Hand-over note after the visit to a machine-moving contractor.

They shift presses and machine tools inside factories by towing them behind a forklift. It takes two drivers and too much aisle. They want a remote-controlled heavy load transporter: low, battery-driven, one operator walking beside it.

**Load and floor**
- 40 t payload. Riggers can place the supports so that each end carries half.
- Machines are 2 m long and upward. Beds are 850 to 1,450 mm wide at the trailing end.
- Load faces 250 mm above the floor, to match their packing blocks.
- Indoor concrete, bare or painted, not to be marked. Slopes to 3%, cross-fall changing by up to 3%, raised joints to 5 mm.

**Driving**
- The leading end must be able to set off at a right angle from standstill, under load.
- At least 5 m/min up the slope and 10 m/min on the level.
- 24 V battery and 3 kW of drive, to suit their chargers. One hour of level travel at full load.
- One person changes the energy store, lifting no more than 25 kg at a time.
- Stops from the transmitter and on the machine (EN 60204-1). It must hold on the slope with the power off.

**Handling**
- Nothing wider than 1,850 mm, for 2 m doors.
- Whole set up to 800 kg. Anything placed from a hand cart up to 110 kg.
- Heavier units are craned on DIN 580 eye bolts, legs to 45°.

**Business**
- 20 sets a year, build cost under €32,000 each.
- We are an ordinary machine builder with a fabrication shop and a machine shop. Within reach are foundries, forges, moulders, rubber and plastics firms, gear cutters, heat treaters, platers, sheet-metal shops, printing bureaus and the usual drive and electrical dealers.

**Design reasoning**

### What 40 t asks of the drive

I take rolling resistance as 2% of the load: 0.02 × 400 kN = 8 kN. The 3% slope adds 12 kN. On rollers of 90 mm radius, driven on two sides, that is 360 N m a side on the level and 900 N m on the slope.

Turning on the spot is harder, because every tread scrubs sideways. With 200 kN on two roller rows 98 mm from the centre and a floor friction of 0.5, the scrub is 0.5 × 200 kN × 0.098 m = 9.8 kN m. With the driven rollers 418 mm out, each side needs 9.8 × 0.09 / 0.418 / 2 = 1,055 N m. Rolling resistance and slip across the tread width bring it to about 1,240 N m. At a friction of 0.8 it is 1,940, and at 1.1 it is 2,580. The spin sizes the drive.

### Three supports, and a front that turns beneath the load

| Question | Option | At the brief's limits | Result |
|---|---|---|---|
| Supports | Four driven corners | Four drives; on an uneven floor two corners can carry nearly all | Out |
| | Driven front, two rear skates | 20 + 10 + 10 t with the load centred; two drives | Chosen |
| Front to load | Fixed | The front scrubs sideways about the rear: 0.5 × 200 kN × 1.6 m = 160 kN m | Out |
| | Turntable | 9.8 kN m | Chosen |
| Front rollers | Fixed in the frame | 3% over 191 mm is 5.7 mm; treads give about 1.5 | Out |
| | Rocking cassettes | Both roller groups stay loaded | Chosen |
| Final drive | Gearbox on one roller | 2,580 N m against a 1,100 peak | Out |
| | One pinion between two gears | 2.5:1, and both rollers drive | Chosen |

The load is the only link between front and rear. The skates slide on a 1,600 mm bar and are clamped by star screws, so they span 758 to 1,600 mm overall.

### Keeping rollers, gears and turntable under 250 mm

Rollers of 180 mm stay below the turntable plate, whose underside is at 208 mm. Each cassette has two driven rollers 154 mm wide and four free ones 76 mm wide. Its pivot lies midway between the two groups, 323 mm from the centre, so each group takes 50 kN. A free roller carries 12.5 kN, or 12,500 / 71 = 176 N per mm of width between the tread's tapers. Separate free rollers can turn at different speeds in a curve.

In a spin at a friction of 1.1, a free roller takes 12.5 × 1.1 = 13.8 kN of side thrust. A 6308 ball bearing would miss that: half its static rating, the usual limit, is 12 kN. The thrust also acts 90 mm below the axle on bearings 48 mm apart, and presses one of them with 13.8 × 90 / 48 = 26 kN more. The skates' rollers carry as much each, and scrub the same way when the load swings about the rear. So all 24 free rollers run on sealed spherical roller bearings of 40 × 80 × 28, the size in the driven rollers. Thrust counts 2.5 times in these, so the worst one sees 6.3 + 26 + 2.5 × 13.8 = 67 kN against a static rating of 90. They cost more than ball bearings, but fit the same 76 mm of core.

The gears run beside the driven rollers, so they and their guards must stay clear of the floor. Module 5 with 30 teeth gives a 155 mm tip diameter. The guard then clears the floor by 8.5 mm, and by about 7 under load.

Each cassette rocks 2° either way on two 60 mm pins in dry PTFE-lined bushes: 50 kN / (60 × 17.5 mm) = 48 MPa. Stop pins in slots limit the angle.

The deck between the cassettes is only 202 mm wide. A slewing ring needs one bolt circle inside its race and one outside, so I use a 120 × 170 × 39 roller thrust bearing in a 200 mm pot. A 90 mm king pin in a bush 100 mm long centres the table.

### Torque from motor to floor

Each side has a 1.5 kW motor giving 4.94 N m at 2,900 rpm, a 120:1 right-angle gearbox and the 2.5:1 spur stage.

| | Needed | Available |
|---|---|---|
| Roller torque on the slope | 900 N m | 4.94 × 300 × 0.9 = 1,334 N m |
| Spin, friction 1.1 | 2,580 N m | 2,668 N m for seconds |
| Gearbox output, rated / peak, before 2% of loss in the spur stage | 545 / 1,090 N m | 600 / 1,100 N m |
| Brake on the slope | 12 kN × 0.09 / 2 = 540 N m | 5 × 300 = 1,500 N m |

Speed is 2,900 / 300 × π × 0.18 = 5.5 m/min, and 11 with the field weakened. The driven rollers carry 100 kN, so at a friction of 0.5 they can push with 50 kN against the 20 needed.

### Where the kilograms go

A free roller's core weighs about 2.4 kg in aluminium and 7.0 in steel. With eight in each skate, aluminium holds a skate near 94 kg; steel would make it about 130. Over all 24 cores it saves 110 kg, which the 800 kg limit needs. The driven cores carry gear screws and torque pins, and are steel.

The front unit comes to an estimated 524 kg. I read the 45° rating of an eye bolt cautiously, as that of a pair: 500 kg for M16 and 830 for M20. So the sockets are M20.

### Making twenty sets a year

| Pieces | Material | Process | What it asks of the shape |
|---|---|---|---|
| Frame, cassette and skate plates | S355 | Plasma-cut, welded | Flat plates; key seats machined after welding |
| King pin, driven cores, adapter rings, eye sockets | C45 | Turned | Round steps |
| Axles, pivot and stop pins | 42CrMo4 | Turned | Plain shafts; pivot pins chromed |
| Pinions, roller gears | 16MnCr5 | Hobbed, case-hardened | Run-out for the hob |
| Free roller cores | Aluminium 6061-T6 | Turned from hollow bar | One bearing seat from each side |
| Treads | Polyurethane, 92 Shore A | Cast on the core, turned | Knurled core |
| Boxes, battery cases | DC01 | Laser-cut, bent | Open sections with welded ends |
| Load pads | NBR | Cut from sheet | Flat, grooved |
| Gear guards | PA12 | Powder-sintered | One piece |

The cost aim rules out casting patterns for the frames, and a mould for 80 guards a year. It also favours two catalogue gearboxes over four drives.

### Power, cables and stopping

One 120 Ah battery in a case would pass 25 kg. Two 24 V, 60 Ah packs weigh about 18 kg each and slide out past a spring latch. Their leads run through two ducts beside the king pin to the rear electronics box. Motor cables hang in slack loops, since the cassettes rock.

The stop button and the radio's stop relays act on a two-channel safety relay. It cuts the current to the main contactor's coil, both spring-applied brakes and the controllers' torque-off inputs.

### Assembly and service

1. Weld and machine the frame, cassettes and skates.
2. Fit rollers, axles, pinion and gearbox to each cassette.
3. Lower the frame over the cassettes and fit the pivot pins.
4. Add turntable, motors, boxes, wiring and packs.
5. Build the skates and slide them on the bar.

Changing a front roller means taking out its cassette, which is workshop work.

### Check against the brief

| Target | Verdict |
|---|---|
| 40 t | Shared 20 + 10 + 10 t on even floor; the strength of frame, cassettes, skates and their welds isn't shown, and has to be worked out |
| Load faces at 250 mm | Met unladen; the treads give about 1.5 mm under load |
| Width 1,850 mm | Met, under 1,670 with rock |
| Beds 850 to 1,450 mm | Met, 758 to 1,600 |
| Machines from 2 m | Met: supports up to 2,000 − 160 − 155 = 1,685 mm apart; the front unit turns clear of the skates from about 1,170 |
| Right-angle start | Met in torque up to friction 0.8; at 1.1 only 3% in hand, to be tested; missed there by the driven rollers' bearings, 112 kN against 90; gear flanks to be worked out, then tested |
| 5 and 10 m/min | Met, 5.5 and 11 |
| 3% slope, holding | Met in torque and brake; ramp foot open until the spherical seats are in, then to be tested |
| 3% cross-fall | Missed: each cassette follows 3.5%, but turntable and skates cannot tilt to the load |
| 5 mm joints | Missed from standstill by a hard-tread sum: one row carrying all asks 200 × 29.6 / 85 = 70 kN of pull, against 2 × 2,668 / 90 = 59 at peak. Spherical seats would halve it. Then to be tested: 7 mm of clearance at even load, less when one row is overloaded |
| Unmarked floor | To be tested |
| 24 V, 3 kW | Met |
| One hour, level | 8 kN × 0.18 m/s is 1.5 kW, about 2 from 2.9 kWh: 1.4 h, to be tested |
| 25 kg lifts | Met, about 18 |
| 800 kg; 110 kg | Met: the pieces add up to about 724, and the rated 683 must be corrected to that; skate 94 |
| Crane lifting | Eye bolts met, 0.63 of their rating; bending in the sockets' 21 mm necks and the lugs' welds at 45° still to be calculated |
| EN 60204-1 | To be tested |
| €32,000 | Not costed, which must be done before release; served by plate weldments, two drives and printed guards |

Weak spots, all but the last still to be settled:
- Neither the front unit nor a skate pitches freely. On a joint or at a ramp's foot one row can briefly carry everything, 352 N per mm between the tapers. The spherical seats named next must keep both rows loaded, or treads and free rollers' bearings must grow.
- Where the cross-fall differs between front and rear, the load bears on one edge of a pad, and the supports no longer share it evenly. Turntable and skates must carry their load faces on spherical seats, which also frees them to pitch; their height has to be found within the 250 mm, and the highest safe centre of gravity worked out, as the load then stands on three points. The model below has none of this list's changes yet, and can't be released without them.
- The load must sit near the turntable's middle; 98 mm ahead, it stands on one row. Further out it tips the front unit, so the turntable's load face must end well inside 98 mm all round; the pad's higher pressure has to be worked out.
- At peak torque the gear flanks see an estimated 1,940 MPa for seconds, against 1,500 for long running. How many such spins they bear needs a sum, and wider gears if it falls short.
- In a spin at a friction of 1.1, a driven roller takes twice a free one's thrust, 27.5 kN. Its outer bearing sees 9.7 kN of the load, 27.5 × 90 / 162 = 15.3 from the tilt, about 18 from gear and drive, and 2.5 × 27.5 = 69 from the thrust: 112 kN against a static rating of 90. At 0.8 it is 85. The driven rollers need stronger bearings; their room inside the gear's screws and their weight have to be worked out.
- When one row carries everything, a spin brings the free rollers' bearings to their static rating at a friction of 0.7, and the driven rollers' at about 0.4. The stronger bearings must keep a reserve for this.
- Continuous full power draws 148 A and empties the packs in about 49 minutes; the brief's hour is level travel, at about 2 kW.

design.py (build123d, millimetres) builds the pieces and their assembly, and ends with product, the parts list, where each made piece names the folder of its shop programs. Its other words: bodies: what moves as one, the first standing still; joins: how the copies of a body hold; joints: a tree, each at 0 in the pose drawn; stops: copies that meet at the end of a range; couples: gears, screws, belts and cables; rolls: how it runs on the floor; cables: drawn only; order: each copy with the way it comes from, and how far; show: about six seconds of the product at work; along: threaded on before the wire is fixed; carries: the load of its use; yearly: how many are made in a year; spec: the ratings, loads, sizes and flows of such a product; drives: what moves each axis; tools: tool points with their payload; tolerances: datums, sizes and fits that matter, by piece. Part 1 of 4:

FILE: design.py
"""Radio-controlled 40 t heavy load transporter: a driven front unit with a turntable, and two rear skates on a bar."""

import math

from build123d import *


# ---------------------------------------------------------------- sizes

LEAD = 0.8  # lead-in chamfer of bores and shaft ends
SLIP = 0.03  # a sliding fit, taken off the shaft
PITCH = {3: 0.5, 4: 0.7, 5: 0.8, 6: 1, 8: 1.25, 10: 1.5, 12: 1.75, 20: 2.5}  # ISO 261, coarse
CLEAR = {3: 3.4, 4: 4.5, 5: 5.5, 6: 6.6, 8: 9, 10: 11, 12: 13.5, 20: 22}  # ISO 273, medium
SINK = 2.24  # head of an ISO 10642 screw, in diameters

# Load faces
LOAD_Z = 250
PAD_T, GROOVE_D, GROOVE_DEPTH, GROOVE_PITCH = 10, 19.05, 0.6, 10  # round-bottomed grooves
PAD_Z = LOAD_Z - PAD_T
PAD_SCREW, PAD_INSET, PAD_TAP, PAD_SUNK = 8, 20, 14, 2  # the heads lie under the load
PAD_SINK = SINK * PAD_SCREW + 2 * PAD_SUNK

# Rollers
ROLLER_D, CORE_D, NARROW_W, WIDE_W = 180, 144, 76, 154
AXLE_Z, AXLE_D = ROLLER_D / 2, 40
TREAD_TAPER, NARROW_EDGE, WIDE_EDGE = 2.5, 1, 5
TREAD_BORE = CORE_D + 0.05  # over the film of bonding agent
FREE_BEARING = (AXLE_D, 80, 28)  # BS2-2208 too: a spin at a friction of 1.1 puts 67 kN on it, and it bears 90
WIDE_BEARING = (AXLE_D, 80, 28)  # BS2-2208
SEAT_TIGHT, WIDE_TIGHT, SHOULDER = 0.05, 0.03, 5  # the aluminium seat still grips at 60 C
SPACER_D, SPACER_BORE = 50, 41
RIB_D, RIB_W = 52, 6  # a rib in the core keeps the spacer in line for the axle
SPACER_L = NARROW_W - 2 * FREE_BEARING[2]
SHIM_T, END_PLAY = 2, 1  # DIN 988 rings, picked for the welded bay
AXLE_BORE = AXLE_D + 0.3  # the cheeks are bored loose and welded on mandrels; the play takes up what they move
BAY = 2 * NARROW_W + 3 * SHIM_T + END_PLAY  # two narrow rollers between cheeks
IN_BAY = [END_PLAY / 2 + k * (NARROW_W + SHIM_T) for k in range(3)]  # where its shim rings begin

# Roller cassette, as on the right
ROW_Y = 98
ROWS = (-ROW_Y, ROW_Y)
PIVOT_X, ROCK = 323, 2  # it rocks so many degrees each way
WALL_Y, WALL_T, WALL_Z0, WALL_Z1 = 190.6, 12.7, 35, 145
MIDDLE_T, INNER_T, OUTER_T = 31.75, 24, 37
MIDDLE_X = PIVOT_X - MIDDLE_T / 2
INNER_X = MIDDLE_X - BAY - INNER_T
WIDE_X, OUTER_X, OUTER_Z0 = 341.5, 506, 33
HOUSING_X = OUTER_X + OUTER_T
INNER_Z1, INNER_OUT = 140, 8  # the inner cheek stands proud of the walls, which leaves a corner for the weld
WALL_X = INNER_X + INNER_OUT
MIDDLE_TOP = [(WALL_Y, WALL_Z1), (150, 152), (45, 152), (15, 138)]
RIDGE_Y, RIDGE_Z = 103, 175
HOOD_X, HOOD_SCREW, HOOD_TAP = (511, 537), 5, 13  # these screws only close the threads for a hood
AXLE_OUT, KEEPER_T, KEEPER_SLOT, KEEPER_DEPTH = 10, 4.76, 5, 6  # DIN 15058 keeper slot
FRONT_AXLE_L = 446  # through all three rollers of a row, into the gear housing
KEEPER_H, KEEPER_SCREW, KEEPER_RECESS_W, KEEPER_RECESS = 30, 8, 31, 8  # the keeper lies between the axles, sunk into the inner cheek
KEEPER_X, KEEPER_L = INNER_X + KEEPER_RECESS, 2 * (ROW_Y - AXLE_D / 2 + KEEPER_DEPTH - 0.2)
KEEPER_HOLES = [(y, AXLE_Z) for y in (-40, 40)]
PULLER, PULLER_TAP = 10, 15  # a thread to draw a pin by

# Pivots and rock stops
BUSH, BUSH_FLANGE_D, BUSH_FLANGE_T, BUSH_SEAT_D, BUSH_Y = (60, 65, 20), 75, 2.5, 78, 223.5  # runs dry at 49 MPa, and bears 140
PIVOT_PLAY, PRESS = 0.2, 0.04  # end play under each pin's head and at each washer; interference of the washers and spring pins
PIN_D, PIN_HEAD_T, PIN_SEAT, PIN_SCREW, PIN_TAP = BUSH[0] - 2 * SLIP, 8, 0.5, 12, 24  # fast in the wall, and drawn onto the middle cheek's end
PIN_Y, PIN_HOLES = BUSH_Y + BUSH_FLANGE_T + PIVOT_PLAY, [(0, -18), (0, 18)]
PIN_L = PIN_Y - WALL_Y + PIN_SEAT
PIVOT_WASHER_D, PIVOT_WASHER_BORE, PIVOT_WASHER_T, PIVOT_RECESS = 78, 60.5, 3, 1.5  # each washer is faced to the gap between its weldments
STOP_PIN_X, STOP_PIN_D, STOP_PIN_L, STOP_HEAD_D, STOP_HEAD_T, STOP_SLOT_W = 185, 40, 30, 46, 2, 41  # a pin takes 35 kN in the round end of its slot
STOP_PIN_TIGHT = 0.05  # the middle of an H7/s6 fit, which alone keeps the pin in the long plate
STOP_SLOT_L = 2 * (PIVOT_X - STOP_PIN_X) * math.sin(math.radians(ROCK)) + STOP_PIN_D + STOP_PIN_TIGHT

# Spur stage: one pinion between two gears, each screwed to a wide roller
MODULE, PINION_TEETH, GEAR_TEETH, BACKLASH, HOB_TIP = 5, 12, 30, 0.2, 1
PINION_SHIFT, GEAR_SHIFT = 0.5, -0.5
CENTRES = MODULE * (PINION_TEETH + GEAR_TEETH) / 2
DRIVE_Z = AXLE_Z + math.sqrt(CENTRES**2 - ROW_Y**2)
PINION_TIP_D = MODULE * (PINION_TEETH + 2 + 2 * PINION_SHIFT) - 1  # topped, for a land of 2
GEAR_TIP_D = MODULE * (GEAR_TEETH + 2 + 2 * GEAR_SHIFT)
GEAR_X, GEAR_HUB_D, GEAR_HUB_L, GEAR_W, HUB_BLEND = WIDE_X + WIDE_W, 118, 18, 27, 0.8
GEAR_L = GEAR_HUB_L + GEAR_W
GEAR_SEAT_L, GEAR_RELIEF, GEAR_BORE, RING_PLAY = 36, 2, 52, 0.3  # its one ground bore takes the roller's outer bearing and the core's spigot
WIDE_SEAT_D, WIDE_BORE = WIDE_BEARING[1] - WIDE_TIGHT, WIDE_BEARING[1] - 2 * SHOULDER
CORE_SPIGOT_D, CORE_SPIGOT_L = WIDE_SEAT_D - SLIP, GEAR_SEAT_L - WIDE_BEARING[2] - RING_PLAY
GEAR_CIRCLE, GEAR_SCREW, GEAR_TAP, GEAR_CBORE_D, GEAR_CBORE = 98, 8, 16, 15, 8.5  # the screws' friction bears 1550 N m, the two pins 3400
GEAR_PINS = (GEAR_CIRCLE, (0, 180))
GEAR_SCREWS = (GEAR_CIRCLE, [a for a in range(0, 360, 36) if a not in GEAR_PINS[1]])  # each hole lies under a tooth
GEAR_SPACER_L, GEAR_SPACER_RIM_D, GEAR_SPACER_RIM_T = HOUSING_X - END_PLAY / 2 - GEAR_X - GEAR_SEAT_L, 54, 1.5  # its rim keeps it captive in the gear
PINION_BEARING, BEARING_X, BEARING_SHOULDER_D, BEARING_TIGHT = (45, 85, 28), 546, 76, 0.02  # BS2-2209, m5 on the pinion, whose tail lies in the gearbox's output
PINION_X, PINION_W, ABUTMENT_D, JOURNAL_END_X, PINION_END_X = 513, 29, 52, 580, 642
PINION_CLIP_X, PINION_GROOVE_D = BEARING_X + PINION_BEARING[2], 42.5  # DIN 471 on a 45 shaft
SPLINE_MODULE, SPLINE_TEETH, SPLINE_ANGLE, SPLINE_SHIFT, FLANK_PLAY = 1.25, 34, 25, -0.1, 0.08  # involute, centred on its flanks
SPLINE_TIP_D, SPLINE_BORE_D, SPLINE_FLOOR_D, SPLINE_L, NECK_D = 44.6, 40, 45, 35, 38.8  # the neck lets the hob run out
SPLINE_ROOT_D = SPLINE_MODULE * (SPLINE_TEETH + 2 * SPLINE_SHIFT - 2.5)
SPLINE_GAP = SPLINE_MODULE * (math.pi / 2 + 2 * SPLINE_SHIFT * math.tan(math.radians(SPLINE_ANGLE)))
CLIP_T, CLIP_GROOVE_W, CLIP_GROOVE_D = 1.75, 1.85, 37.5  # DIN 471 on a 40 shaft
PLUG_HOLE_D, SEALING_CAP_T, SEALING_CAP_OUT, CAP_TIGHT = 65, 8, 2, 0.08
GEAR_POCKET_D, PINION_POCKET_D, POCKET_FLOOR, HUB_ARCH_D = 158, 80, 6, 124  # the gears run inside the outer cheek, and go in from below
GUARD_WALL, GUARD_FLANGE_T, GUARD_L, GUARD_HORN, GUARD_PLAY = 2.5, 4, 184, 20, 1  # it stands 8.5 over the floor, 7 under full load
GUARD_SCREW, GUARD_TAP, GUARD_HOLES, GUARD_HOLE_X = 5, 10, (-86, 86), 22

# Gear housing, adapter ring, gearbox and motor
HOUSING_T, HOUSING_STEP, HOUSING_Y, HOUSING_Z0, HOUSING_Z1, HOUSING_BLEND = 33, 7, 202, OUTER_Z0, 144, 10
RING_D, RING_T = 180, 46
RING_X = HOUSING_X + HOUSING_T
GEARBOX_X = RING_X + RING_T
SPIGOT_D, SPIGOT_L, SPIGOT_SEAT, RING_FLOOR = 100, 4.5, 5, 8  # the ring holds the pinion's bearing in
RING_RECESS_D, RING_RECESS = PINION_BEARING[1] + 1, SPIGOT_L - (RING_X - PINION_CLIP_X - RING_PLAY)
CAP_D, CAP_T, CAP_SEAT_D, CAP_SEAT, CAP_CIRCLE, CAP_SCREW, CAP_TAP, NIPPLE = 100, 3.42, 100.6, 3.7, 86, 4, 8, 6
GREASE_ROOM_D, GREASE_ROOM, GREASE_WAY_D, GREASE_WAY_UP = 76, 3, 8, 32  # from each cap's nipple to its gear
CAP_ANGLES = (90, 180, 270)
DOWEL_D = 10
TORQUE_DOWEL_L, TORQUE_DOWEL_WALL, FLANGE_DOWEL_IN = 24, 2, 8  # spring pins, shut in between blind holes; each bears 35 kN
RING_CIRCLE, RING_SCREW, RING_TAP, RING_CBORE_D, RING_CBORE = 156, 10, 23, 17.5, 11
RING_ANGLES = (22.5, 90, 157.5, 247.5, 270, 292.5)
FLANGE_W, FLANGE_T, FLANGE_CIRCLE, FLANGE_SCREW, FLANGE_TAP, PILOT_D, PILOT_L = 140, 10, 165, 10, 20, 130, 18
RING_DOWELS, FLANGE_DOWELS = (RING_CIRCLE, (55, 125)), (150, (54, 234))  # circle and angles; each pair bears the gearbox's peak torque
OUTPUT_D, SOCKET_L, DRIVER_ROOM = 60, 41, 17  # the gearbox's hollow shaft, and the ways along its case to the flange screws
GEARBOX_OUTLINE = [(64, FLANGE_T), (62, 22), (62, 62), (66, 72), (75, 77), (75, 102), (60, 102), (60, 107), (53, 109), (53, 122),
                   [(51, 124), (53, 140), (56, 165), (57, 190)], (57, 198), (44, 198), (44, 202), [(40, 204), (20, 206.6), (0, 207.5)]]  # radius, length; a list is a curve
INPUT_OUTLINE = [[(36, 30), (40, 62), (47, 86), (54, 115), (57.5, 150), (58.5, 178)], (60, 180), (60, 187), (57, 189), (57, 205)]
MOTOR_X, HYPOID, MOTOR_Y = 771, 15, 233
INPUT_D, COLLAR_D, COLLAR_FROM, COLLAR_L = 46, 50, 20, 50  # the gearbox's input shaft, and where its bearings hold it
ADAPTER_W, ADAPTER_CORNER = 116, 14
MOTOR_W, MOTOR_BODY_W, MOTOR_FLANGE_T, MOTOR_L, MOTOR_END_T, BRAKE_D, BRAKE_L = 118, 115, 13, 213, 8, 100, 34
MOTOR_PILOT_D, MOTOR_PILOT_L, MOTOR_SHAFT_D, MOTOR_SHAFT_L, MOTOR_HOLE, MOTOR_SCREW = 110, 3.5, 24, 50, 46, 8
ROTOR_D, ROTOR_FROM, ROTOR_TO = 62, 35, 165
FINS, CORNER_GROOVE = (22, 29, 36), 14  # the flange screws lie in the body's corner grooves
TERMINAL_OUT, TERMINAL_H, TERMINAL_FROM, TERMINAL_TO, LEAD_X, LEAD_NECK = 90, 112, 35, 97, 74, 12
LEAD_Z = (36, 12, -12, -36)  # the signal cable and three phases
GEARBOX_RATIO, MOTOR_WATTS, MOTOR_RPM, BRAKE_TORQUE, EFFICIENCY = 120, 1500, 2900, 5, 0.9
TRAVEL_SPEED = 11000  # mm a minute, with the field weakened; half of it at full torque

# Centre frame
LONG_L, LONG_Y, LONG_T, LONG_Z0, LONG_Z1 = 730, 205, 19.05, 36, 190
BOX_Y = LONG_Y + LONG_T
CROSS_X, CROSS_T, CROSS_Z1 = 101, 19.05, 152
DECK_Z, DECK_T, DECK_HOLE_D = 135, 25.4, 115
STOP_W, STOP_H, STOP_BAR_L, STOP_BLOCK_L = 25.4, 19.05, 422, 22
STOP_SCREW, STOP_SCREW_X, STOP_SCREW_Y = 10, 165, LONG_Y - STOP_W / 2
STOP_HOLES = [(x, 0) for x in (-STOP_SCREW_X, STOP_SCREW_X)]
STOP_BLOCK_X = 362  # its outer face
STOP_BLOCK_Z, STOP_SCREW_Z = 148, 151.5  # both stand clear of the walls while the stop pins bear; run down, the screws steady a cassette on the crane
LUG_X, LUG_EYE = 245, 33
LUG_W, LUG_L, LUG_T = 50.8, 54, 31.75  # fillet-welded all round, leg 5
EYE_SCREW, EYE_TAP, EYE_SOCKET_D, EYE_SOCKET_H = 20, 32, 40, 46  # for a DIN 580 M20 eye bolt, whose collar clamps the lid on the socket's face of its own size
EYE_STEM, EYE_STEM_PITCH, EYE_STEM_L, EYE_RELIEF_D, EYE_RELIEF_L = 24, 2, 28, 21, 4  # fine thread, DIN 76 relief
EYE_HEX = 12.1  # a 12 hexagon bit reaches it through the eye's thread; tightened to 200 N m, with thread lock
EYE_HOLE_D = CLEAR[EYE_SCREW]
DUCT_X, DUCT_D, DUCT_WALL, DUCT_L, DUCT_Z, DUCT_HOLE_D = 75, 31.75, 2.1, 464, 84, 32  # one on each side of the king pin
DUCT_LEAD_D, DUCT_LEAD_PITCH = 11, 12.5  # two leads of 35 mm2 in each
BOX_SCREW = 10
BOX_HOLES = [(s * x, z) for z, row in ((72, (20, 255)), (CROSS_Z1 + STOP_H / 2, (60, 190))) for x in row for s in (-1, 1)]

# Turntable
TABLE_W, TABLE_T, TABLE_CORNER, TABLE_BORDER = 320, 31.75, 15, 10
TABLE_Z = PAD_Z - TABLE_T
THRUST = (120, 170, 39)  # 81224
THRUST_RACE = 12
KING_FLANGE_D, KING_FLANGE_T, KING_D, KING_PILOT_D, KING_PILOT_L, KING_CIRCLE, KING_SCREW, KING_TAP = 188, 10, 90, 25, 10, 70, 10, 21
POT_D, POT_Z1, POT_Z0, POT_PLAY, POT_NIPPLE_Z = 200, 190, 59, 0.4, 178
POT_CIRCLE, POT_ANGLES, POT_SCREW, POT_TAP = 182, [s * (90 + a) for s in (1, -1) for a in (-33, -11, 11, 33)], 10, 17  # between the ducts
THRUST_Z = TABLE_Z - KING_FLANGE_T - THRUST[2]
KING_L = TABLE_Z - POT_Z0 + 1  # the retainer stays clear while the table tilts in its bush
END_WASHER_T, END_SCREW, END_TAP = 8, 10, 26  # the retainer and its screw
KING_BUSH_D, KING_BUSH_L, KING_PLAY, RETAINER_D = 95, 100, 0.1, 110  # a load 120 off centre presses the bush with 63 MPa

# Battery box
BATTERY_W, BATTERY_Y, BATTERY_Z0, BATTERY_Z1 = 968, -528, 48, 202
TRAY_T, TRAY_BEND, TRAY_FLANGE, BACK_FLANGE = 3.04, 3.5, 22, 48
BATTERY_L, TRAY_H = -BATTERY_Y - BOX_Y, BATTERY_Z1 - TRAY_T - BATTERY_Z0
FLOOR_Z = BATTERY_Z0 + TRAY_T
LIP_Y, LIP_L, LIP_ANGLE = 530, 17, 25
LID_SCREW, CLINCH_HOLE_D, ACCESS_HOLE_D, EYE_NOTCH_W, FIT_GAP = 4, 5.4, 18, EYE_SOCKET_D + 2, 1
TRAY_SCREWS = [(x, y) for x in (-473, 473) for y in (-485, -305)]
BACK_SCREWS = [(-420, -244), (420, -244), (-285, -261), (0, -261), (285, -261)]
DIVIDER_T, DIVIDER_L = 9.53, 218
PLUG_L, PLUG_H, PLUG_T, PLUG_NOSE, PLUG_SCREW, PLUG_SEAT, PLUG_HOLE, PLUG_POLE = 80, 55, 25, 25, 5, 19, 30, 12  # the size of an SB 175
PLUG_PAD_T, PLUG_PAD_L, PLUG_PAD_H, PLUG_LEAD, LEAD_HOLE_D = 6.35, 44, 50, 14, 13
PLUG_RAMP, PLUG_SHORT = 2.5, 1  # the noses' lead-in, and how far the pack stop keeps them from bottoming
PLUG_Y, PLUG_Z, PLUG_BOLT = -480, 133, 19  # the back of the pack's plug
PACK_W, PACK_L, PACK_H, PACK_Y, PACK_FLANGE = 427, 212, 124, -497.5, 20
PACK_X = DIVIDER_T / 2 + 2 * PLUG_PAD_T + PLUG_T
GUIDE_L, GUIDE_LEG, GUIDE_PLAY, STRIP_T, STRIP_W, STRIP_FROM, STRIP_RAMP = 246, 30, 1, 4, 21, 9, 30
GUIDE_Y, GUIDE_HOLES, GUIDE_SCREW = BATTERY_Y + 2 + GUIDE_L / 2, (-108, 0, 108), 3
GUIDE_X = (PACK_X - GUIDE_PLAY - STRIP_T - TRAY_T, PACK_X + PACK_W + GUIDE_PLAY + STRIP_T + TRAY_T)  # their backs
STRIP_MID, STRIP_SINK = STRIP_FROM + STRIP_W / 2, SINK * GUIDE_SCREW + 0.4  # the heads lie under the sliding face
PACK_Z = FLOOR_Z + TRAY_T + STRIP_T
PACK_SCREWS = [(x, y) for x in (-170, 0, 170) for y in (12 - PACK_L / 2, PACK_L / 2 - 12)]
PACK_STOP_X, PACK_STOP_L, PACK_STOP_W = 200, 40, 25.4
HOLD_L, HOLD_W, HOLD_T, HOLD_Y = 50, 25.4, 6.35, (-455, -345)  # tabs over the pack's edges
HANDLE_X, HANDLE_Z, HANDLE_W, HANDLE_H, HANDLE_OUT, HANDLE_HOLES, SMALL_SCREW = 124, 62, 40, 82, 28, 70, 5
CELLS, CELL_HOLES = (290, 164, 104), [(x, y) for x in (-125, 125) for y in (-62, 62)]
BMS, BMS_X, BMS_HOLES = (36, 160, 42), 172, (-50, 50)
POLE_Z, POLE_L, TAPS_Z, TAPS_Y, TAPS = 54, 12, 86, 62, (14, 24, 6)  # the cells' poles, and the sockets of their tap lead
PACK_FUSE = (32, 116, 30)  # at the other end, on the same holes
LATCH_Y, LATCH_Z, LATCH_THREAD, LATCH_PIN_D, LATCH_IN, LATCH_OUT, LATCH_STROKE = -503, 116, 12, 8, 32, 34, 20

# Electronics box
BOX_W, BOX_Y1, BOX_Z0, BOX_Z1 = 1338, 518, 36, 190
SHEET_T, SHEET_BEND, RELIEF_W = 2.28, 2.5, 2.5
GASKET_T, GASKET_GAP, LID_SPACER_D = 3, 2, 8  # spacers stop the lid when the foam is squeezed by a third
BOX_L, BOX_H, BOX_MID = BOX_Y1 - BOX_Y, BOX_Z1 - SHEET_T - GASKET_GAP - BOX_Z0, (BOX_Y + BOX_Y1) / 2
FRONT_FLANGE, REAR_FLANGE, END_FLANGE = 48, 28, 24
LID_PITCH = 105.3
SHELL_SCREWS = ([(k * LID_PITCH, 500) for k in range(-6, 7)] + [(s * x, 236) for s in (-1, 1) for x in (377, 4 * LID_PITCH, 5 * LID_PITCH, 6 * LID_PITCH)]
                + [(s * x, 255) for s in (-1, 1) for x in (175, 325)])
END_SCREW_X, END_SCREW_Y = 657, (284, 371, 466)
BOX_SCREWS = SHELL_SCREWS + [(s * END_SCREW_X, y) for s in (-1, 1) for y in END_SCREW_Y]
EYES = [(x, BOX_Y + LUG_EYE) for x in (-LUG_X, LUG_X)]
GLAND_Z, SMALL_GLANDS, LARGE_GLANDS = 162, (592, -637), (627, -602)  # right, left
SMALL_GLAND, LARGE_GLAND = (20, 24, 9), (25, 29, 18)  # EN 60423 thread, across flats, bore
PANEL_D, PANEL_HOLE_D = 22, 22.5  # IEC 60947-5-1
PANEL = {"stop": (385, 110), "key": (325, 140), "reset": (325, 80), "hours": (450, 140), "alarm": (450, 80), "antenna": (275, 100)}
PLATE_W, PLATE_L, PLATE_T, PLATE_Y = 1120, 206, 7.94, 384
PLATE_Z = BOX_Z0 + SHEET_T + PLATE_T
PLATE_HOLES = [(x, y) for x in (-548, -130, 130, 548) for y in (-92, 92)]
FOOT_T = 5
CONTROLLER, CONTROLLER_AT, CONTROLLER_FEET = (180, 140, 48), [(430, 10), (-430, 10)], (164, 124)
STUD_X, STUD_Y, STUD_H, SIGNAL_Y = (-56, -28, 0, 28, 56), -35, 16, 40
CONTACTOR, CONTACTOR_AT, CONTACTOR_FEET, CONTACTOR_STUD = (56, 56, 58), [(0, 60)], (72, 0), 14
SMALL_FUSE, SMALL_FUSE_AT, SMALL_FUSE_FEET, SMALL_FUSE_STUD = (44, 20, 22), [(-140, -55), (85, 90)], (56, 0), 12  # control supply and precharge
RELAY, RELAY_AT, RELAY_FEET, RELAY_SOCKET = (46, 80, 45), [(137, 10)], (0, 96), 18
FUSE, FUSE_AT, FUSE_FEET, FUSE_STUD = (32, 84, 30), [(85, -25), (-85, -25)], (0, 100), 30
POST, POST_AT, POST_FEET = (36, 36, 34), [(0, -35)], (52, 0)
RECEIVER, RECEIVER_AT, RECEIVER_FEET = (110, 120, 45), [(225, 20)], (90, 136)
BOARD_W, BOARD_L, BOARD_T, BOARD_AT, BOARD_SCREW, BOARD_LIFT = 140, 100, 1.6, (-225, 20), 3, 10
BOARD_HOLES = [(x, y) for x in (-65, -21.5, 21.5, 65) for y in (-45, 45)]
SOCKETS = {"supply": (43, -39), "contactor": (0, -39), "panel": (-43, -39), "left drive": (-43, 39), "receiver": (0, 39), "right drive": (43, 39)}
SOCKET_H = 10

# Rear skates
REAR_Y, SKATE_X = 1037, 495
SKATE_W, SKATE_L, SKATE_T = 379, 310, 19.05
SKATE_Z1, SKATE_Z0 = PAD_Z - SKATE_T, 47
BAR_L, BAR_W, BAR_H, BAR_WALL, BAR_CORNER = 1600, 50.8, 101.6, 3.175, 4
BAR_Z = SKATE_Z1 - 1.5 - BAR_H
WEB_Y, WEB_T = 26, 12.7
CHEEK_T, CHEEK_Y1, SKATE_ROW = 15.88, 173, 131
CHEEK_X = [k * (BAY + CHEEK_T) - CHEEK_T / 2 for k in (-1, 0, 1)]
CHEEKS_W = 2 * BAY + 3 * CHEEK_T
REAR_AXLE_OUT, AXLE_GROOVES = 6.5, ((CHEEKS_W + END_PLAY) / 2, -(CHEEKS_W + END_PLAY) / 2 - CLIP_GROOVE_W)
REST_L, REST_T = 300, 9.53  # it closes the webs to a sleeve, which takes the twist of the two roller rows in a turn
GRIP_D, GRIP_W, GRIP_OUT, GRIP_BEND = 12.7, 200, 56, 25.4
CLAMP_X, CLAMP_Z, CLAMP_SCREW, CLAMP_L = -130, 199, 12, 190  # the knob stands behind roller and handle

UP = (Align.CENTER, Align.CENTER, Align.MIN)
DOWN = (Align.CENTER, Align.CENTER, Align.MAX)


def polar(circle, angles, centre=(0, 0)):
    return [(centre[0] + circle / 2 * math.cos(math.radians(a)), centre[1] + circle / 2 * math.sin(math.radians(a))) for a in angles]


def grid(width, length):
    return sorted({(a * width / 2, b * length / 2) for a in (-1, 1) for b in (-1, 1)})


SIX, FOUR = range(0, 360, 60), range(45, 360, 90)
AXLES = [(y, AXLE_Z) for y in ROWS]
DRIVE = (0, DRIVE_Z)
MESH = [math.degrees(math.atan2(AXLE_Z - DRIVE_Z, y)) for y in ROWS]  # from the pinion to each gear
CAP_TURN = (0, MESH[1] - MESH[0])
CAP_HOLES = [p for axle, turn in zip(AXLES, CAP_TURN) for p in polar(CAP_CIRCLE, [a + turn for a in CAP_ANGLES], axle)]
GREASE_WAYS = [(y, z + GREASE_WAY_UP) for y, z in AXLES]
PIVOTS = [(x, AXLE_Z) for x in (-PIVOT_X, PIVOT_X)]
STOP_PINS = [(x, AXLE_Z) for x in (-STOP_PIN_X, STOP_PIN_X)]
STOP_SLOT = [(STOP_PIN_X, AXLE_Z + s * (STOP_SLOT_L - STOP_SLOT_W) / 2) for s in (-1, 1)]  # its ends' centres
DUCTS = [(x, DUCT_Z) for x in (DUCT_X, -DUCT_X)]
LUG_Z = (BATTERY_Z1 - TRAY_T - EYE_SOCKET_H - LUG_T, BOX_Z1 - SHEET_T - EYE_SOCKET_H - LUG_T)  # front and rear: the sockets end under the lids
HOLD_Z = PACK_Z + PACK_H + SHEET_T + FIT_GAP
TABLE_PAD_HOLES = [(a * (TABLE_W / 2 - PAD_INSET), b * (TABLE_W / 2 - PAD_INSET)) for a in (-1, 0, 1) for b in (-1, 1)]
SKATE_PAD_HOLES = [(a * (SKATE_W / 2 - PAD_INSET), b * (SKATE_L / 2 - PAD_INSET)) for a in (-1, 1) for b in (-1, 0, 1)]
UNIT_HOLES = [(x + u, y + v) for spots, feet in ((CONTROLLER_AT, CONTROLLER_FEET), (CONTACTOR_AT, CONTACTOR_FEET), (FUSE_AT, FUSE_FEET), (POST_AT, POST_FEET),
                                                  (RECEIVER_AT, RECEIVER_FEET), (SMALL_FUSE_AT, SMALL_FUSE_FEET), (RELAY_AT, RELAY_FEET)) for x, y in spots for u, v in grid(*feet)]
SPACER_HOLES = [(BOARD_AT[0] + x, BOARD_AT[1] + y) for x, y in BOARD_HOLES]
FLOOR_HOLES = [(s * x, GUIDE_Y + y) for s in (1, -1) for x in (GUIDE_X[0] + STRIP_MID, GUIDE_X[1] - STRIP_MID) for y in GUIDE_HOLES]
BOX_PLUG_Y = PLUG_Y + 2 * PLUG_L - PLUG_NOSE + PLUG_SHORT  # the back of the box's plug
PLUG_BOLTS = [(PLUG_HOLE, z) for z in (-PLUG_BOLT, PLUG_BOLT)]  # from the plug's back
PLUG_LEADS = [(PLUG_LEAD, z) for z in (-PLUG_POLE, PLUG_POLE)]
PLUG_PAD_FROM = -2

# Outer lines of the bent sections, as (y, z) with the flat face on z = 0
TRAY_LINE = [(TRAY_FLANGE - BATTERY_W / 2, TRAY_H), (-BATTERY_W / 2, TRAY_H), (-BATTERY_W / 2, 0), (BATTERY_W / 2, 0), (BATTERY_W / 2, TRAY_H), (BATTERY_W / 2 - TRAY_FLANGE, TRAY_H)]
BACK_LINE = [(FLOOR_Z, 0), (BATTERY_Z0 + TRAY_H, 0), (BATTERY_Z0 + TRAY_H, BACK_FLANGE)]
LID_LINE = [(BOX_Y, 0), (LIP_Y, 0), (LIP_Y + LIP_L * math.cos(math.radians(LIP_ANGLE)), LIP_L * math.sin(math.radians(LIP_ANGLE)))]
GUIDE_LINE = [(0, GUIDE_LEG), (0, 0), (GUIDE_LEG, 0)]
PACK_LINE = [(PACK_FLANGE - PACK_L / 2, PACK_H), (-PACK_L / 2, PACK_H), (-PACK_L / 2, 0), (PACK_L / 2, 0), (PACK_L / 2, PACK_H), (PACK_L / 2 - PACK_FLANGE, PACK_H)]
SHELL_LINE = [(BOX_Y + FRONT_FLANGE, BOX_H), (BOX_Y, BOX_H), (BOX_Y, 0), (BOX_Y1, 0), (BOX_Y1, BOX_H), (BOX_Y1 - REAR_FLANGE, BOX_H)]
END_LINE = [(BOX_Z0 + SHEET_T, 0), (BOX_Z0 + BOX_H, 0), (BOX_Z0 + BOX_H, END_FLANGE)]


# ---------------------------------------------------------------- features


def level(z):
    return Plane.XY.offset(z)


def underside(z=0):
    return Plane((0, 0, z), x_dir=(1, 0, 0), z_dir=(0, 0, -1))


def holes(plane, spots, d, depth=None):
    with Locations(plane), Locations(*spots):
        Hole(d / 2, depth)


def sunk_holes(plane, spots, d, sink_d, depth=None):
    with Locations(plane), Locations(*spots):
        CounterSinkHole(d / 2, sink_d / 2, depth, 90)


def bores(plane, spots, d, depth=None):
    """Fitting bores with a lead-in."""
    with Locations(plane), Locations(*spots):
        Hole(d / 2, depth)
        Cone(d / 2, d / 2 + LEAD, LEAD, align=DOWN, mode=Mode.SUBTRACT)


def blind_threads(plane, spots, d, depth):
    holes(plane, spots, d, depth)
    holes(plane, spots, d - PITCH[d], depth + 3 * PITCH[d])


def half_section(corners, plane=Plane.XZ):
    """The sketch of a turned piece, from its (radius, height) corners."""
    return plane * Face(Wire.make_polygon(corners))


def flowing_section(outline):
    """The sketch of a round casting from its foot on the axis: corners as (radius, height), and lists of them that a curve passes through."""
    runs = [part if isinstance(part, list) else [part] for part in outline]
    runs = [[(0, runs[0][0][1])], *runs] + ([[(0, runs[-1][-1][1])]] if runs[-1][-1][0] else [])
    edges = [Edge.make_spline([Vector(v) for v in run]) for run in runs if run[1:]]
    edges += [Edge.make_line(a[-1], b[0]) for a, b in zip(runs, runs[1:] + runs[:1])]
    return Plane.XZ * Face(Wire(edges))


def bent_section(line, thickness, radius):
    """The section of a bent sheet, from its outer line."""
    outer = [Vector(*corner) for corner in line]
    inward = [Vector(a.Y - b.Y, b.X - a.X).normalized() for a, b in zip(outer, outer[1:])]
    inner = [p + (a + b) * (thickness / (1 + a.dot(b))) for p, a, b in zip(outer, inward[:1] + inward, inward + inward[-1:])]
    section = Face(Wire.make_polygon(outer + inner[::-1]))
    for corners, r in ((outer, radius + thickness), (inner, radius)):
        section = section.fillet_2d(r, [v for v in section.vertices() if any(v.distance_to(c) < 1e-6 for c in corners[1:-1])])
    return Plane.YZ * section


def rims(part, *spots):
    """The round edges about z at these (diameter, height)."""
    return [e for e in part.edges().filter_by(GeomType.CIRCLE)
            if any(abs(2 * e.radius - d) < 1e-3 and (e.arc_center - Vector(0, 0, z)).length < 1e-3 for d, z in spots)]


def both_ways(top):
    return top + [(-y, z) for y, z in reversed(top)]


def involute(angle):
    return math.tan(angle) - angle


def toothed(teeth, flank):
    """A ring of teeth, the first on x, from a flank's points as radius and angle from the tooth's middle."""
    (root_r, root), (tip_r, tip), step = flank[0], flank[-1], 2 * math.pi / teeth
    at, edges = lambda r, a: Vector(r * math.cos(a), r * math.sin(a)), []
    for middle in (k * step for k in range(teeth)):
        edges += [Edge.make_spline([at(r, middle + side * a) for r, a in flank]) for side in (-1, 1)]
        edges.append(Edge.make_three_point_arc(*(at(tip_r, middle + k * tip) for k in (-1, 0, 1))))
        edges.append(Edge.make_three_point_arc(*(at(root_r, middle + a) for a in (root, step / 2, step - root))))
    return Face(Wire(edges))


def gear_outline(teeth, tip_d, shift):
    """Involute teeth of 20 degrees, with the root fillets that the hob leaves."""
    pitch_r, pressure, step = MODULE * teeth / 2, math.radians(20), 2 * math.pi / teeth
    base_r, tip_r, thick = pitch_r * math.cos(pressure), tip_d / 2, MODULE * (math.pi / 2 + 2 * shift * math.tan(pressure)) - BACKLASH
    depth = (1.25 - shift) * MODULE - HOB_TIP
    land = (math.pi * MODULE - thick) / 2 - depth * math.tan(pressure) - HOB_TIP / math.cos(pressure)
    flank = []
    for a in map(math.radians, (0, 20, 35, 48, 58, 65, 70)):
        roll = depth * math.tan(a)
        x, y = pitch_r - depth - HOB_TIP * math.cos(a), roll + HOB_TIP * math.sin(a)
        flank.append((math.hypot(x, y), step / 2 - math.atan2(y, x) + (roll - land) / pitch_r))
    for r in (base_r + (tip_r - base_r) * k / 6 for k in range(1, 7)):
        flank.append((r, thick / (2 * pitch_r) + involute(pressure) - involute(math.acos(base_r / r))))
    return toothed(teeth, flank)


def spline_flank(root_d, tip_d, thick):
    pitch_d, pressure = SPLINE_MODULE * SPLINE_TEETH, math.radians(SPLINE_ANGLE)
    sizes = (root_d + (tip_d - root_d) * k / 3 for k in range(4))
    return [(d / 2, thick / pitch_d + involute(pressure) - involute(math.acos(pitch_d * math.cos(pressure) / d))) for d in sizes]


# ---------------------------------------------------------------- centre frame


def make_long_plate():
    with BuildPart() as p:
        with BuildSketch(), Locations((0, (LONG_Z0 + LONG_Z1) / 2)):
            Rectangle(LONG_L, LONG_Z1 - LONG_Z0)
        extrude(amount=LONG_T)
        holes(level(LONG_T), PIVOTS, BUSH_SEAT_D, BOX_Y - BUSH_Y)
        bores(level(BUSH_Y - LONG_Y), PIVOTS, BUSH[1])
        holes(level(LONG_T), STOP_PINS, STOP_HEAD_D + 1, STOP_HEAD_T)
        bores(level(LONG_T - STOP_HEAD_T), STOP_PINS, STOP_PIN_D)
        holes(level(LONG_T), BOX_HOLES, BOX_SCREW)
        holes(level(LONG_T), DUCTS, DUCT_HOLE_D)
    return p.part


def make_cross_plate():
    with BuildPart() as p:
        with BuildSketch(), Locations((0, (LONG_Z0 + CROSS_Z1) / 2)):
            Rectangle(2 * LONG_Y, CROSS_Z1 - LONG_Z0)
        extrude(amount=CROSS_T)
    return p.part


def make_deck():
    with BuildPart() as p:
        Box(2 * CROSS_X, 2 * LONG_Y, DECK_T, align=DOWN)
        bores(level(0), [(0, 0)], DECK_HOLE_D)
        holes(level(0), polar(POT_CIRCLE, POT_ANGLES), CLEAR[POT_SCREW])
    return p.part


def make_stop_bar():
    with BuildPart() as p:
        Box(STOP_BAR_L, STOP_W, STOP_H, align=UP)
        holes(level(STOP_H), STOP_HOLES, STOP_SCREW)
    return p.part


def make_stop_block():
    with BuildPart() as p:
        Box(STOP_BLOCK_L, STOP_W, STOP_W, align=UP)
    return p.part


def make_lifting_lug():
    with BuildPart() as p:
        Box(LUG_W, LUG_L, LUG_T, align=(Align.CENTER, Align.MIN, Align.MIN))
        holes(level(LUG_T), [(0, LUG_EYE)], EYE_STEM)
    return p.part


def make_eye_socket():
    with BuildPart() as p:
        Cylinder(EYE_SOCKET_D / 2, EYE_SOCKET_H, align=UP)
        Cylinder(EYE_RELIEF_D / 2, EYE_RELIEF_L, align=DOWN)
        with Locations((0, 0, -EYE_RELIEF_L)):
            Cylinder(EYE_STEM / 2, EYE_STEM_L - EYE_RELIEF_L, align=DOWN)
        chamfer(rims(p, (EYE_STEM, -EYE_STEM_L)), 2 * LEAD)
        blind_threads(level(EYE_SOCKET_H), [(0, 0)], EYE_SCREW, EYE_TAP)
        chamfer(rims(p, (EYE_SCREW, EYE_SOCKET_H)), LEAD)
        with BuildSketch(level(EYE_SOCKET_H)):
            RegularPolygon(EYE_HEX / 2, 6, major_radius=False)
        extrude(amount=-EYE_SOCKET_H - EYE_STEM_L, mode=Mode.SUBTRACT)
    return p.part


def make_cable_duct():
    with BuildPart() as p:
        Cylinder(DUCT_D / 2, DUCT_L)
        Hole(DUCT_D / 2 - DUCT_WALL)
    return p.part


def make_pivot_pin():
    with BuildPart() as p:
        Cylinder(BUSH_FLANGE_D / 2, PIN_HEAD_T, align=UP)
        Cylinder(PIN_D / 2, PIN_L, align=DOWN)
        chamfer(rims(p, (PIN_D, -PIN_L)), LEAD)
        holes(level(PIN_HEAD_T), PIN_HOLES, CLEAR[PIN_SCREW])
        blind_threads(level(PIN_HEAD_T), [(0, 0)], PULLER, PULLER_TAP)
    return p.part


def make_pivot_washer():
    return make_ring(PIVOT_WASHER_BORE, PIVOT_WASHER_D + PRESS, PIVOT_WASHER_T)


def make_stop_pin():
    d = STOP_PIN_D + STOP_PIN_TIGHT
    with BuildPart() as p:
        Cylinder(STOP_HEAD_D / 2, STOP_HEAD_T, align=UP)
        Cylinder(d / 2, STOP_PIN_L, align=DOWN)
        chamfer(rims(p, (d, -STOP_PIN_L)), LEAD)
        blind_threads(level(STOP_HEAD_T), [(0, 0)], PULLER, PULLER_TAP)
    return p.part


# ---------------------------------------------------------------- turntable


def make_bearing_pot():
    top, seat, foot, room = POT_Z1 - DECK_Z, THRUST_Z - DECK_Z, POT_Z0 - DECK_Z, THRUST[1] + POT_PLAY
    with BuildPart() as p:
        Cylinder(POT_D / 2, top, align=UP)
        Cylinder((DECK_HOLE_D - 2 * SLIP) / 2, -foot, align=DOWN)
        holes(level(top), [(0, 0)], room, top - seat)
        Hole(KING_BUSH_D / 2)
        chamfer(rims(p, (POT_D, top), (room, top), (KING_BUSH_D, seat), (DECK_HOLE_D - 2 * SLIP, foot)), LEAD)
        blind_threads(underside(), polar(POT_CIRCLE, POT_ANGLES), POT_SCREW, POT_TAP)
        holes(Plane.XZ.offset(-POT_D / 2), [(0, POT_NIPPLE_Z - DECK_Z)], NIPPLE, (POT_D - THRUST[0]) / 2)
    return p.part


def make_king_pin():
    pilot, seat, journal, step = KING_PILOT_D - SLIP, THRUST[0] - SLIP, KING_D - SLIP, KING_FLANGE_T + THRUST_RACE
    with BuildPart() as p:
        Cylinder(pilot / 2, KING_PILOT_L, align=UP)
        for d, length in ((KING_FLANGE_D, KING_FLANGE_T), (seat, step), (journal, KING_L)):
            Cylinder(d / 2, length, align=DOWN)
        chamfer(rims(p, (pilot, KING_PILOT_L), (seat, -step), (journal, -KING_L)), LEAD)
        blind_threads(level(0), polar(KING_CIRCLE, SIX), KING_SCREW, KING_TAP)
        blind_threads(underside(-KING_L), [(0, 0)], END_SCREW, END_TAP)
    return p.part


def make_retainer():
    with BuildPart() as p:
        Cylinder(RETAINER_D / 2, END_WASHER_T, align=UP)
        chamfer(rims(p, (RETAINER_D, END_WASHER_T)), LEAD)
        sunk_holes(level(END_WASHER_T), [(0, 0)], CLEAR[END_SCREW], SINK * END_SCREW)
    return p.part


def make_turntable_plate():
    with BuildPart() as p:
        with BuildSketch():
            RectangleRounded(TABLE_W, TABLE_W, TABLE_CORNER)
        extrude(amount=TABLE_T)
        bores(underside(), [(0, 0)], KING_PILOT_D)
        sunk_holes(level(TABLE_T), polar(KING_CIRCLE, SIX), CLEAR[KING_SCREW], SINK * KING_SCREW)
        blind_threads(level(TABLE_T), TABLE_PAD_HOLES, PAD_SCREW, PAD_TAP)
    return p.part


def pad_grooves(width, length, border, screws):
    """Each groove as x, and y at its ends' centres; they stop short of the screws."""
    count, end, room = int((width - 2 * border) // GROOVE_PITCH), length / 2 - border - GROOVE_PITCH / 2, (PAD_SINK + GROOVE_PITCH) / 2
    for x in (GROOVE_PITCH * (k - (count - 1) / 2) for k in range(count)):
        ends = [-end, *(round(v + s * room) for u, v in sorted(screws) if abs(u - x) < room for s in (-1, 1)), end]
        yield from ((x, y0, y1) for y0, y1 in zip(ends[::2], ends[1::2]) if y1 - y0 > GROOVE_PITCH)


def groove(length):
    """The room of a round-ended groove along y."""
    r, end = GROOVE_D / 2, length / 2
    half = Wire([Edge.make_tangent_arc((0, -end - r), (1, 0), (r, -end)), Edge.make_line((r, -end), (r, end)),
                 Edge.make_tangent_arc((r, end), (0, 1), (0, end + r)), Edge.make_line((0, end + r), (0, -end - r))])
    return Solid.revolve(Face(half), 180, Axis.Y)


def load_pad(width, length, corner, border, screws):
    """Non-slip rubber, finely ribbed along the travel."""
    with BuildPart() as p:
        with BuildSketch():
            RectangleRounded(width, length, corner)
        extrude(amount=PAD_T)
        add([Pos(x, (y0 + y1) / 2, PAD_T - GROOVE_DEPTH + GROOVE_D / 2) * groove(y1 - y0) for x, y0, y1 in pad_grooves(width, length, border, screws)], mode=Mode.SUBTRACT)
        sunk_holes(level(PAD_T), screws, CLEAR[PAD_SCREW], PAD_SINK)
    return p.part


def make_turntable_pad():
    return load_pad(TABLE_W, TABLE_W, TABLE_CORNER, TABLE_BORDER, TABLE_PAD_HOLES)


# ---------------------------------------------------------------- cassettes


def make_cassette_wall():
    """z = 0 is its inner face."""
    with BuildPart() as p:
        with BuildSketch():
            with Locations((WALL_X, WALL_Z0)):
                Rectangle(HOUSING_X - WALL_X, WALL_Z1 - WALL_Z0, align=Align.MIN)
            with Locations((STOP_PIN_X, AXLE_Z)):
                SlotOverall(STOP_SLOT_L, STOP_SLOT_W, rotation=90, mode=Mode.SUBTRACT)
        extrude(amount=WALL_T)
        holes(level(WALL_T), [(PIVOT_X, AXLE_Z)], PIVOT_WASHER_D, PIVOT_RECESS)
        bores(level(WALL_T - PIVOT_RECESS), [(PIVOT_X, AXLE_Z)], BUSH[0])
        for z, way in ((WALL_Z1, 1), (WALL_Z0, -1)):  # in both edges, so that one piece serves at front and rear
            blind_threads(Plane((0, z, WALL_T / 2), x_dir=(1, 0, 0), z_dir=(0, way, 0)), [(x, 0) for x in HOOD_X], HOOD_SCREW, HOOD_TAP)
    return p.part


def cheek_outline(top, bottom=WALL_Z0):
    return Face(Wire.make_polygon([(top[0][0], bottom), *both_ways(top), (-top[0][0], bottom)]))


INNER_TOP, OUTER_TOP = [(WALL_Y, INNER_Z1)], [(WALL_Y, WALL_Z1), (RIDGE_Y, RIDGE_Z)]


def make_inner_cheek():
    with BuildPart() as p:
        extrude(cheek_outline(INNER_TOP), INNER_T, dir=(0, 0, 1))
        bores(underside(), [(y, -z) for y, z in AXLES], AXLE_BORE)
        with Locations((0, AXLE_Z)):
            Box(2 * ROW_Y, KEEPER_RECESS_W, KEEPER_RECESS, align=UP, mode=Mode.SUBTRACT)
        holes(level(INNER_T), KEEPER_HOLES, KEEPER_SCREW)
    return p.part


def make_middle_cheek():
    with BuildPart() as p:
        extrude(cheek_outline(MIDDLE_TOP), MIDDLE_T, dir=(0, 0, 1))
        bores(underside(), [(y, -z) for y, z in AXLES], AXLE_BORE)
        for s in (-1, 1):
            end = Plane((s * WALL_Y, AXLE_Z, MIDDLE_T / 2), x_dir=(0, 0, 1), z_dir=(s, 0, 0))
            holes(end, [(0, 0)], BUSH[0], PIN_SEAT)
            blind_threads(end, PIN_HOLES, PIN_SCREW, PIN_TAP)
    return p.part


def arches(plane, width):
    """Round-headed openings over both axles, open downward."""
    with BuildSketch(plane) as s, Locations(*((y, AXLE_Z / 2) for y in ROWS)):
        SlotCenterToCenter(AXLE_Z, width, rotation=90)
    return s.sketch


def make_outer_cheek():
    """It is the hood of the spur gears; the gear housing closes its pockets."""
    hubs, pockets = arches(level(0), HUB_ARCH_D), arches(level(POCKET_FLOOR), GEAR_POCKET_D)
    with BuildPart() as p:
        extrude(cheek_outline(OUTER_TOP, OUTER_Z0), OUTER_T, dir=(0, 0, 1))
        for opening in (hubs, pockets):
            extrude(opening, OUTER_T, dir=(0, 0, 1), mode=Mode.SUBTRACT)
        holes(level(OUTER_T), [DRIVE], PINION_POCKET_D, OUTER_T - POCKET_FLOOR)
        holes(level(OUTER_T), [DRIVE], PLUG_HOLE_D)
        blind_threads(Plane.XZ.offset(-OUTER_Z0), [(y + u, GUARD_HOLE_X) for y in ROWS for u in GUARD_HOLES], GUARD_SCREW, GUARD_TAP)
    return p.part

def make_gear_guard():
    """Shuts a gear's pocket from below. The origin lies on the axle, in the outer cheek's inner face; two horns fill the hub's arch."""
    top, back, front = OUTER_Z0 - AXLE_Z, POCKET_FLOOR - GUARD_WALL, OUTER_T + GUARD_WALL
    with BuildPart() as p:
        with BuildSketch(level(back)):
            Circle(GEAR_POCKET_D / 2 + GUARD_WALL)
            with Locations((0, top)):
                Rectangle(GUARD_L, AXLE_Z, align=(Align.CENTER, Align.MAX), mode=Mode.INTERSECT)
                Rectangle(GUARD_L, GUARD_FLANGE_T, align=(Align.CENTER, Align.MAX))
        extrude(amount=front - back)
        with BuildSketch(level(back)), Locations((0, top)):
            Rectangle(HUB_ARCH_D - 2 * GUARD_PLAY, -top - GUARD_HORN, align=(Align.CENTER, Align.MIN))
        extrude(amount=GUARD_WALL)
        with Locations(level(POCKET_FLOOR)):
            Cylinder(GEAR_POCKET_D / 2, OUTER_T - POCKET_FLOOR, align=UP, mode=Mode.SUBTRACT)
        holes(level(POCKET_FLOOR), [(0, 0)], GEAR_HUB_D + 2 * GUARD_PLAY, POCKET_FLOOR)
        holes(Plane.XZ.offset(GUARD_FLANGE_T - top), [(u, GUARD_HOLE_X) for u in GUARD_HOLES], CLEAR[GUARD_SCREW] + 0.5, GUARD_FLANGE_T)
    return p.part


def housing_outline(top):
    """The gear housing's body and the disc that carries the gearbox."""
    with BuildSketch() as s:
        Polygon((HOUSING_Y, HOUSING_Z0), *both_ways(top), (-HOUSING_Y, HOUSING_Z0), align=None)
        with Locations(DRIVE):
            Circle(RING_D / 2)
        fillet([v for v in s.vertices() if abs(math.dist((v.X, v.Y), DRIVE) - RING_D / 2) < 1e-3 and v.Y > DRIVE_Z + 1], HOUSING_BLEND)
    return s.sketch.face()


HOUSING_BACK, HOUSING_FRONT = [(HOUSING_Y, HOUSING_Z1), (WALL_Y, HOUSING_Z1), (RIDGE_Y, RIDGE_Z)], [(HOUSING_Y, HOUSING_Z1)]


def make_gear_housing():
    """The cassette's end plate: it carries both axles and the pinion's bearing, all bored in one set-up. The caps' seats take liquid gasket."""
    back, front = housing_outline(HOUSING_BACK), housing_outline(HOUSING_FRONT)
    with BuildPart() as p:
        extrude(back, HOUSING_STEP, dir=(0, 0, 1))
        extrude(front, HOUSING_T, dir=(0, 0, 1))
        face = level(HOUSING_T)
        bores(face, [DRIVE], SPIGOT_D, SPIGOT_SEAT)
        bores(level(HOUSING_T - SPIGOT_SEAT), [DRIVE], PINION_BEARING[1], RING_X - SPIGOT_SEAT - BEARING_X)
        holes(face, [DRIVE], BEARING_SHOULDER_D)
        holes(face, AXLES, CAP_SEAT_D, CAP_SEAT)
        holes(face, AXLES, GREASE_ROOM_D, CAP_SEAT + GREASE_ROOM)
        holes(face, GREASE_WAYS, GREASE_WAY_D)
        bores(level(HOUSING_T - CAP_SEAT - GREASE_ROOM), AXLES, AXLE_D)
        blind_threads(level(HOUSING_T - CAP_SEAT), CAP_HOLES, CAP_SCREW, CAP_TAP)
        blind_threads(face, polar(RING_CIRCLE, RING_ANGLES, DRIVE), RING_SCREW, RING_TAP)
        bores(face, polar(*RING_DOWELS, DRIVE), DOWEL_D, TORQUE_DOWEL_L / 2 + 0.5)
    return p.part


def make_gear_cap():
    with BuildPart() as p:
        Cylinder(CAP_D / 2, CAP_T, align=UP)
        sunk_holes(level(CAP_T), polar(CAP_CIRCLE, CAP_ANGLES), CLEAR[CAP_SCREW], SINK * CAP_SCREW)
        Hole(NIPPLE / 2)
    return p.part


def make_adapter_ring():
    spigot = SPIGOT_D - 2 * SLIP
    with BuildPart() as p:
        Cylinder(RING_D / 2, RING_T, align=UP)
        Cylinder(spigot / 2, SPIGOT_L, align=DOWN)
        Hole(BEARING_SHOULDER_D / 2)
        holes(level(RING_T), [(0, 0)], PILOT_D, RING_T - RING_FLOOR)
        holes(underside(-SPIGOT_L), [(0, 0)], RING_RECESS_D, RING_RECESS)
        chamfer(rims(p, (RING_D, RING_T), (PILOT_D, RING_T), (spigot, -SPIGOT_L)), LEAD)
        with Locations(level(RING_T)), Locations(*polar(RING_CIRCLE, RING_ANGLES)):
            CounterBoreHole(CLEAR[RING_SCREW] / 2, RING_CBORE_D / 2, RING_CBORE)
        blind_threads(level(RING_T), polar(FLANGE_CIRCLE, FOUR), FLANGE_SCREW, FLANGE_TAP)
        bores(level(RING_T), polar(*FLANGE_DOWELS), DOWEL_D, TORQUE_DOWEL_L - FLANGE_DOWEL_IN + 0.5)
        bores(underside(), [(x, -y) for x, y in polar(*RING_DOWELS)], DOWEL_D, TORQUE_DOWEL_L / 2 + 0.5)
    return p.part


# The steps of the pinion's shaft from its teeth on, as diameter and where it ends
PINION_STEPS = [(d, x - PINION_X) for d, x in (
    (ABUTMENT_D, BEARING_X), (PINION_BEARING[0] + BEARING_TIGHT, JOURNAL_END_X), (NECK_D, PINION_END_X - SPLINE_L), (SPLINE_TIP_D, PINION_END_X))]


def make_pinion():  # cut on its shaft
    starts, length = [PINION_W] + [end for _, end in PINION_STEPS], PINION_END_X - PINION_X
    shaft = half_section([(0, PINION_W), *(corner for (d, end), start in zip(PINION_STEPS, starts) for corner in ((d / 2, start), (d / 2, end))), (0, length)])
    teeth = gear_outline(PINION_TEETH, PINION_TIP_D, PINION_SHIFT)
    gaps = Face(Wire.make_circle(SPLINE_FLOOR_D / 2)) - toothed(SPLINE_TEETH, spline_flank(SPLINE_ROOT_D, SPLINE_FLOOR_D + 0.2, SPLINE_GAP - FLANK_PLAY))
    with BuildPart() as p:
        extrude(teeth, PINION_W, dir=(0, 0, 1))
        revolve(shaft, Axis.Z)
        chamfer(rims(p, (SPLINE_TIP_D, length)), LEAD)
        with Locations(level(PINION_CLIP_X - PINION_X)):
            Cylinder(ABUTMENT_D / 2, CLIP_GROOVE_W, align=UP, mode=Mode.SUBTRACT)
            Cylinder(PINION_GROOVE_D / 2, CLIP_GROOVE_W, align=UP)
        extrude(Pos(0, 0, length - SPLINE_L) * gaps, SPLINE_L, dir=(0, 0, 1), mode=Mode.SUBTRACT)
    return p.part


def make_roller_gear():
    teeth = level(GEAR_HUB_L) * gear_outline(GEAR_TEETH, GEAR_TIP_D, GEAR_SHIFT)
    with BuildPart() as p:
        Cylinder(GEAR_HUB_D / 2, GEAR_HUB_L, align=UP)
        extrude(teeth, GEAR_W, dir=(0, 0, 1))
        fillet(rims(p, (GEAR_HUB_D, GEAR_HUB_L)), HUB_BLEND)
        Hole(GEAR_BORE / 2)
        holes(underside(), [(0, 0)], WIDE_BORE, GEAR_SEAT_L + GEAR_RELIEF)
        bores(underside(), [(0, 0)], WIDE_SEAT_D, GEAR_SEAT_L)
        with Locations(level(GEAR_L)), Locations(*polar(*GEAR_SCREWS)):
            CounterBoreHole(CLEAR[GEAR_SCREW] / 2, GEAR_CBORE_D / 2, GEAR_CBORE)
        bores(underside(), polar(*GEAR_PINS), DOWEL_D, TORQUE_DOWEL_L / 2 + 0.5)
    return p.part


def make_gear_spacer():  # it leads the roller's side thrust into the gear housing
    with BuildPart() as p:
        Cylinder(SPACER_D / 2, GEAR_SPACER_L, align=UP)
        Cylinder(GEAR_SPACER_RIM_D / 2, GEAR_SPACER_RIM_T, align=UP)
        Hole(SPACER_BORE / 2)
        chamfer(rims(p, (SPACER_BORE, 0)), LEAD)
    return p.part


def make_front_axle():
    d = AXLE_D - SLIP
    with BuildPart() as p:
        Cylinder(d / 2, FRONT_AXLE_L, align=UP)
        chamfer(rims(p, (d, 0), (d, FRONT_AXLE_L)), LEAD)
        with Locations((0, AXLE_D / 2 - KEEPER_DEPTH, AXLE_OUT)):
            Box(AXLE_D, AXLE_D, KEEPER_SLOT, align=(Align.CENTER, Align.MIN, Align.MAX), mode=Mode.SUBTRACT)
    return p.part


def make_axle_keeper():
    with BuildPart() as p:
        with BuildSketch(), Locations((0, AXLE_Z)):
            RectangleRounded(KEEPER_L, KEEPER_H, 2)
        extrude(amount=KEEPER_T)
        holes(level(KEEPER_T), KEEPER_HOLES, CLEAR[KEEPER_SCREW])
    return p.part


# ---------------------------------------------------------------- rollers


def make_narrow_core():  # aluminium, which keeps a skate under 100 kg
    seat = FREE_BEARING[1] - SEAT_TIGHT
    with BuildPart() as p:
        Cylinder(CORE_D / 2, NARROW_W, align=UP)
        Hole(RIB_D / 2)
        for face in (level(NARROW_W), underside()):
            holes(face, [(0, 0)], FREE_BEARING[1] - 2 * SHOULDER, (NARROW_W - RIB_W) / 2)
            bores(face, [(0, 0)], seat, FREE_BEARING[2])
    return p.part
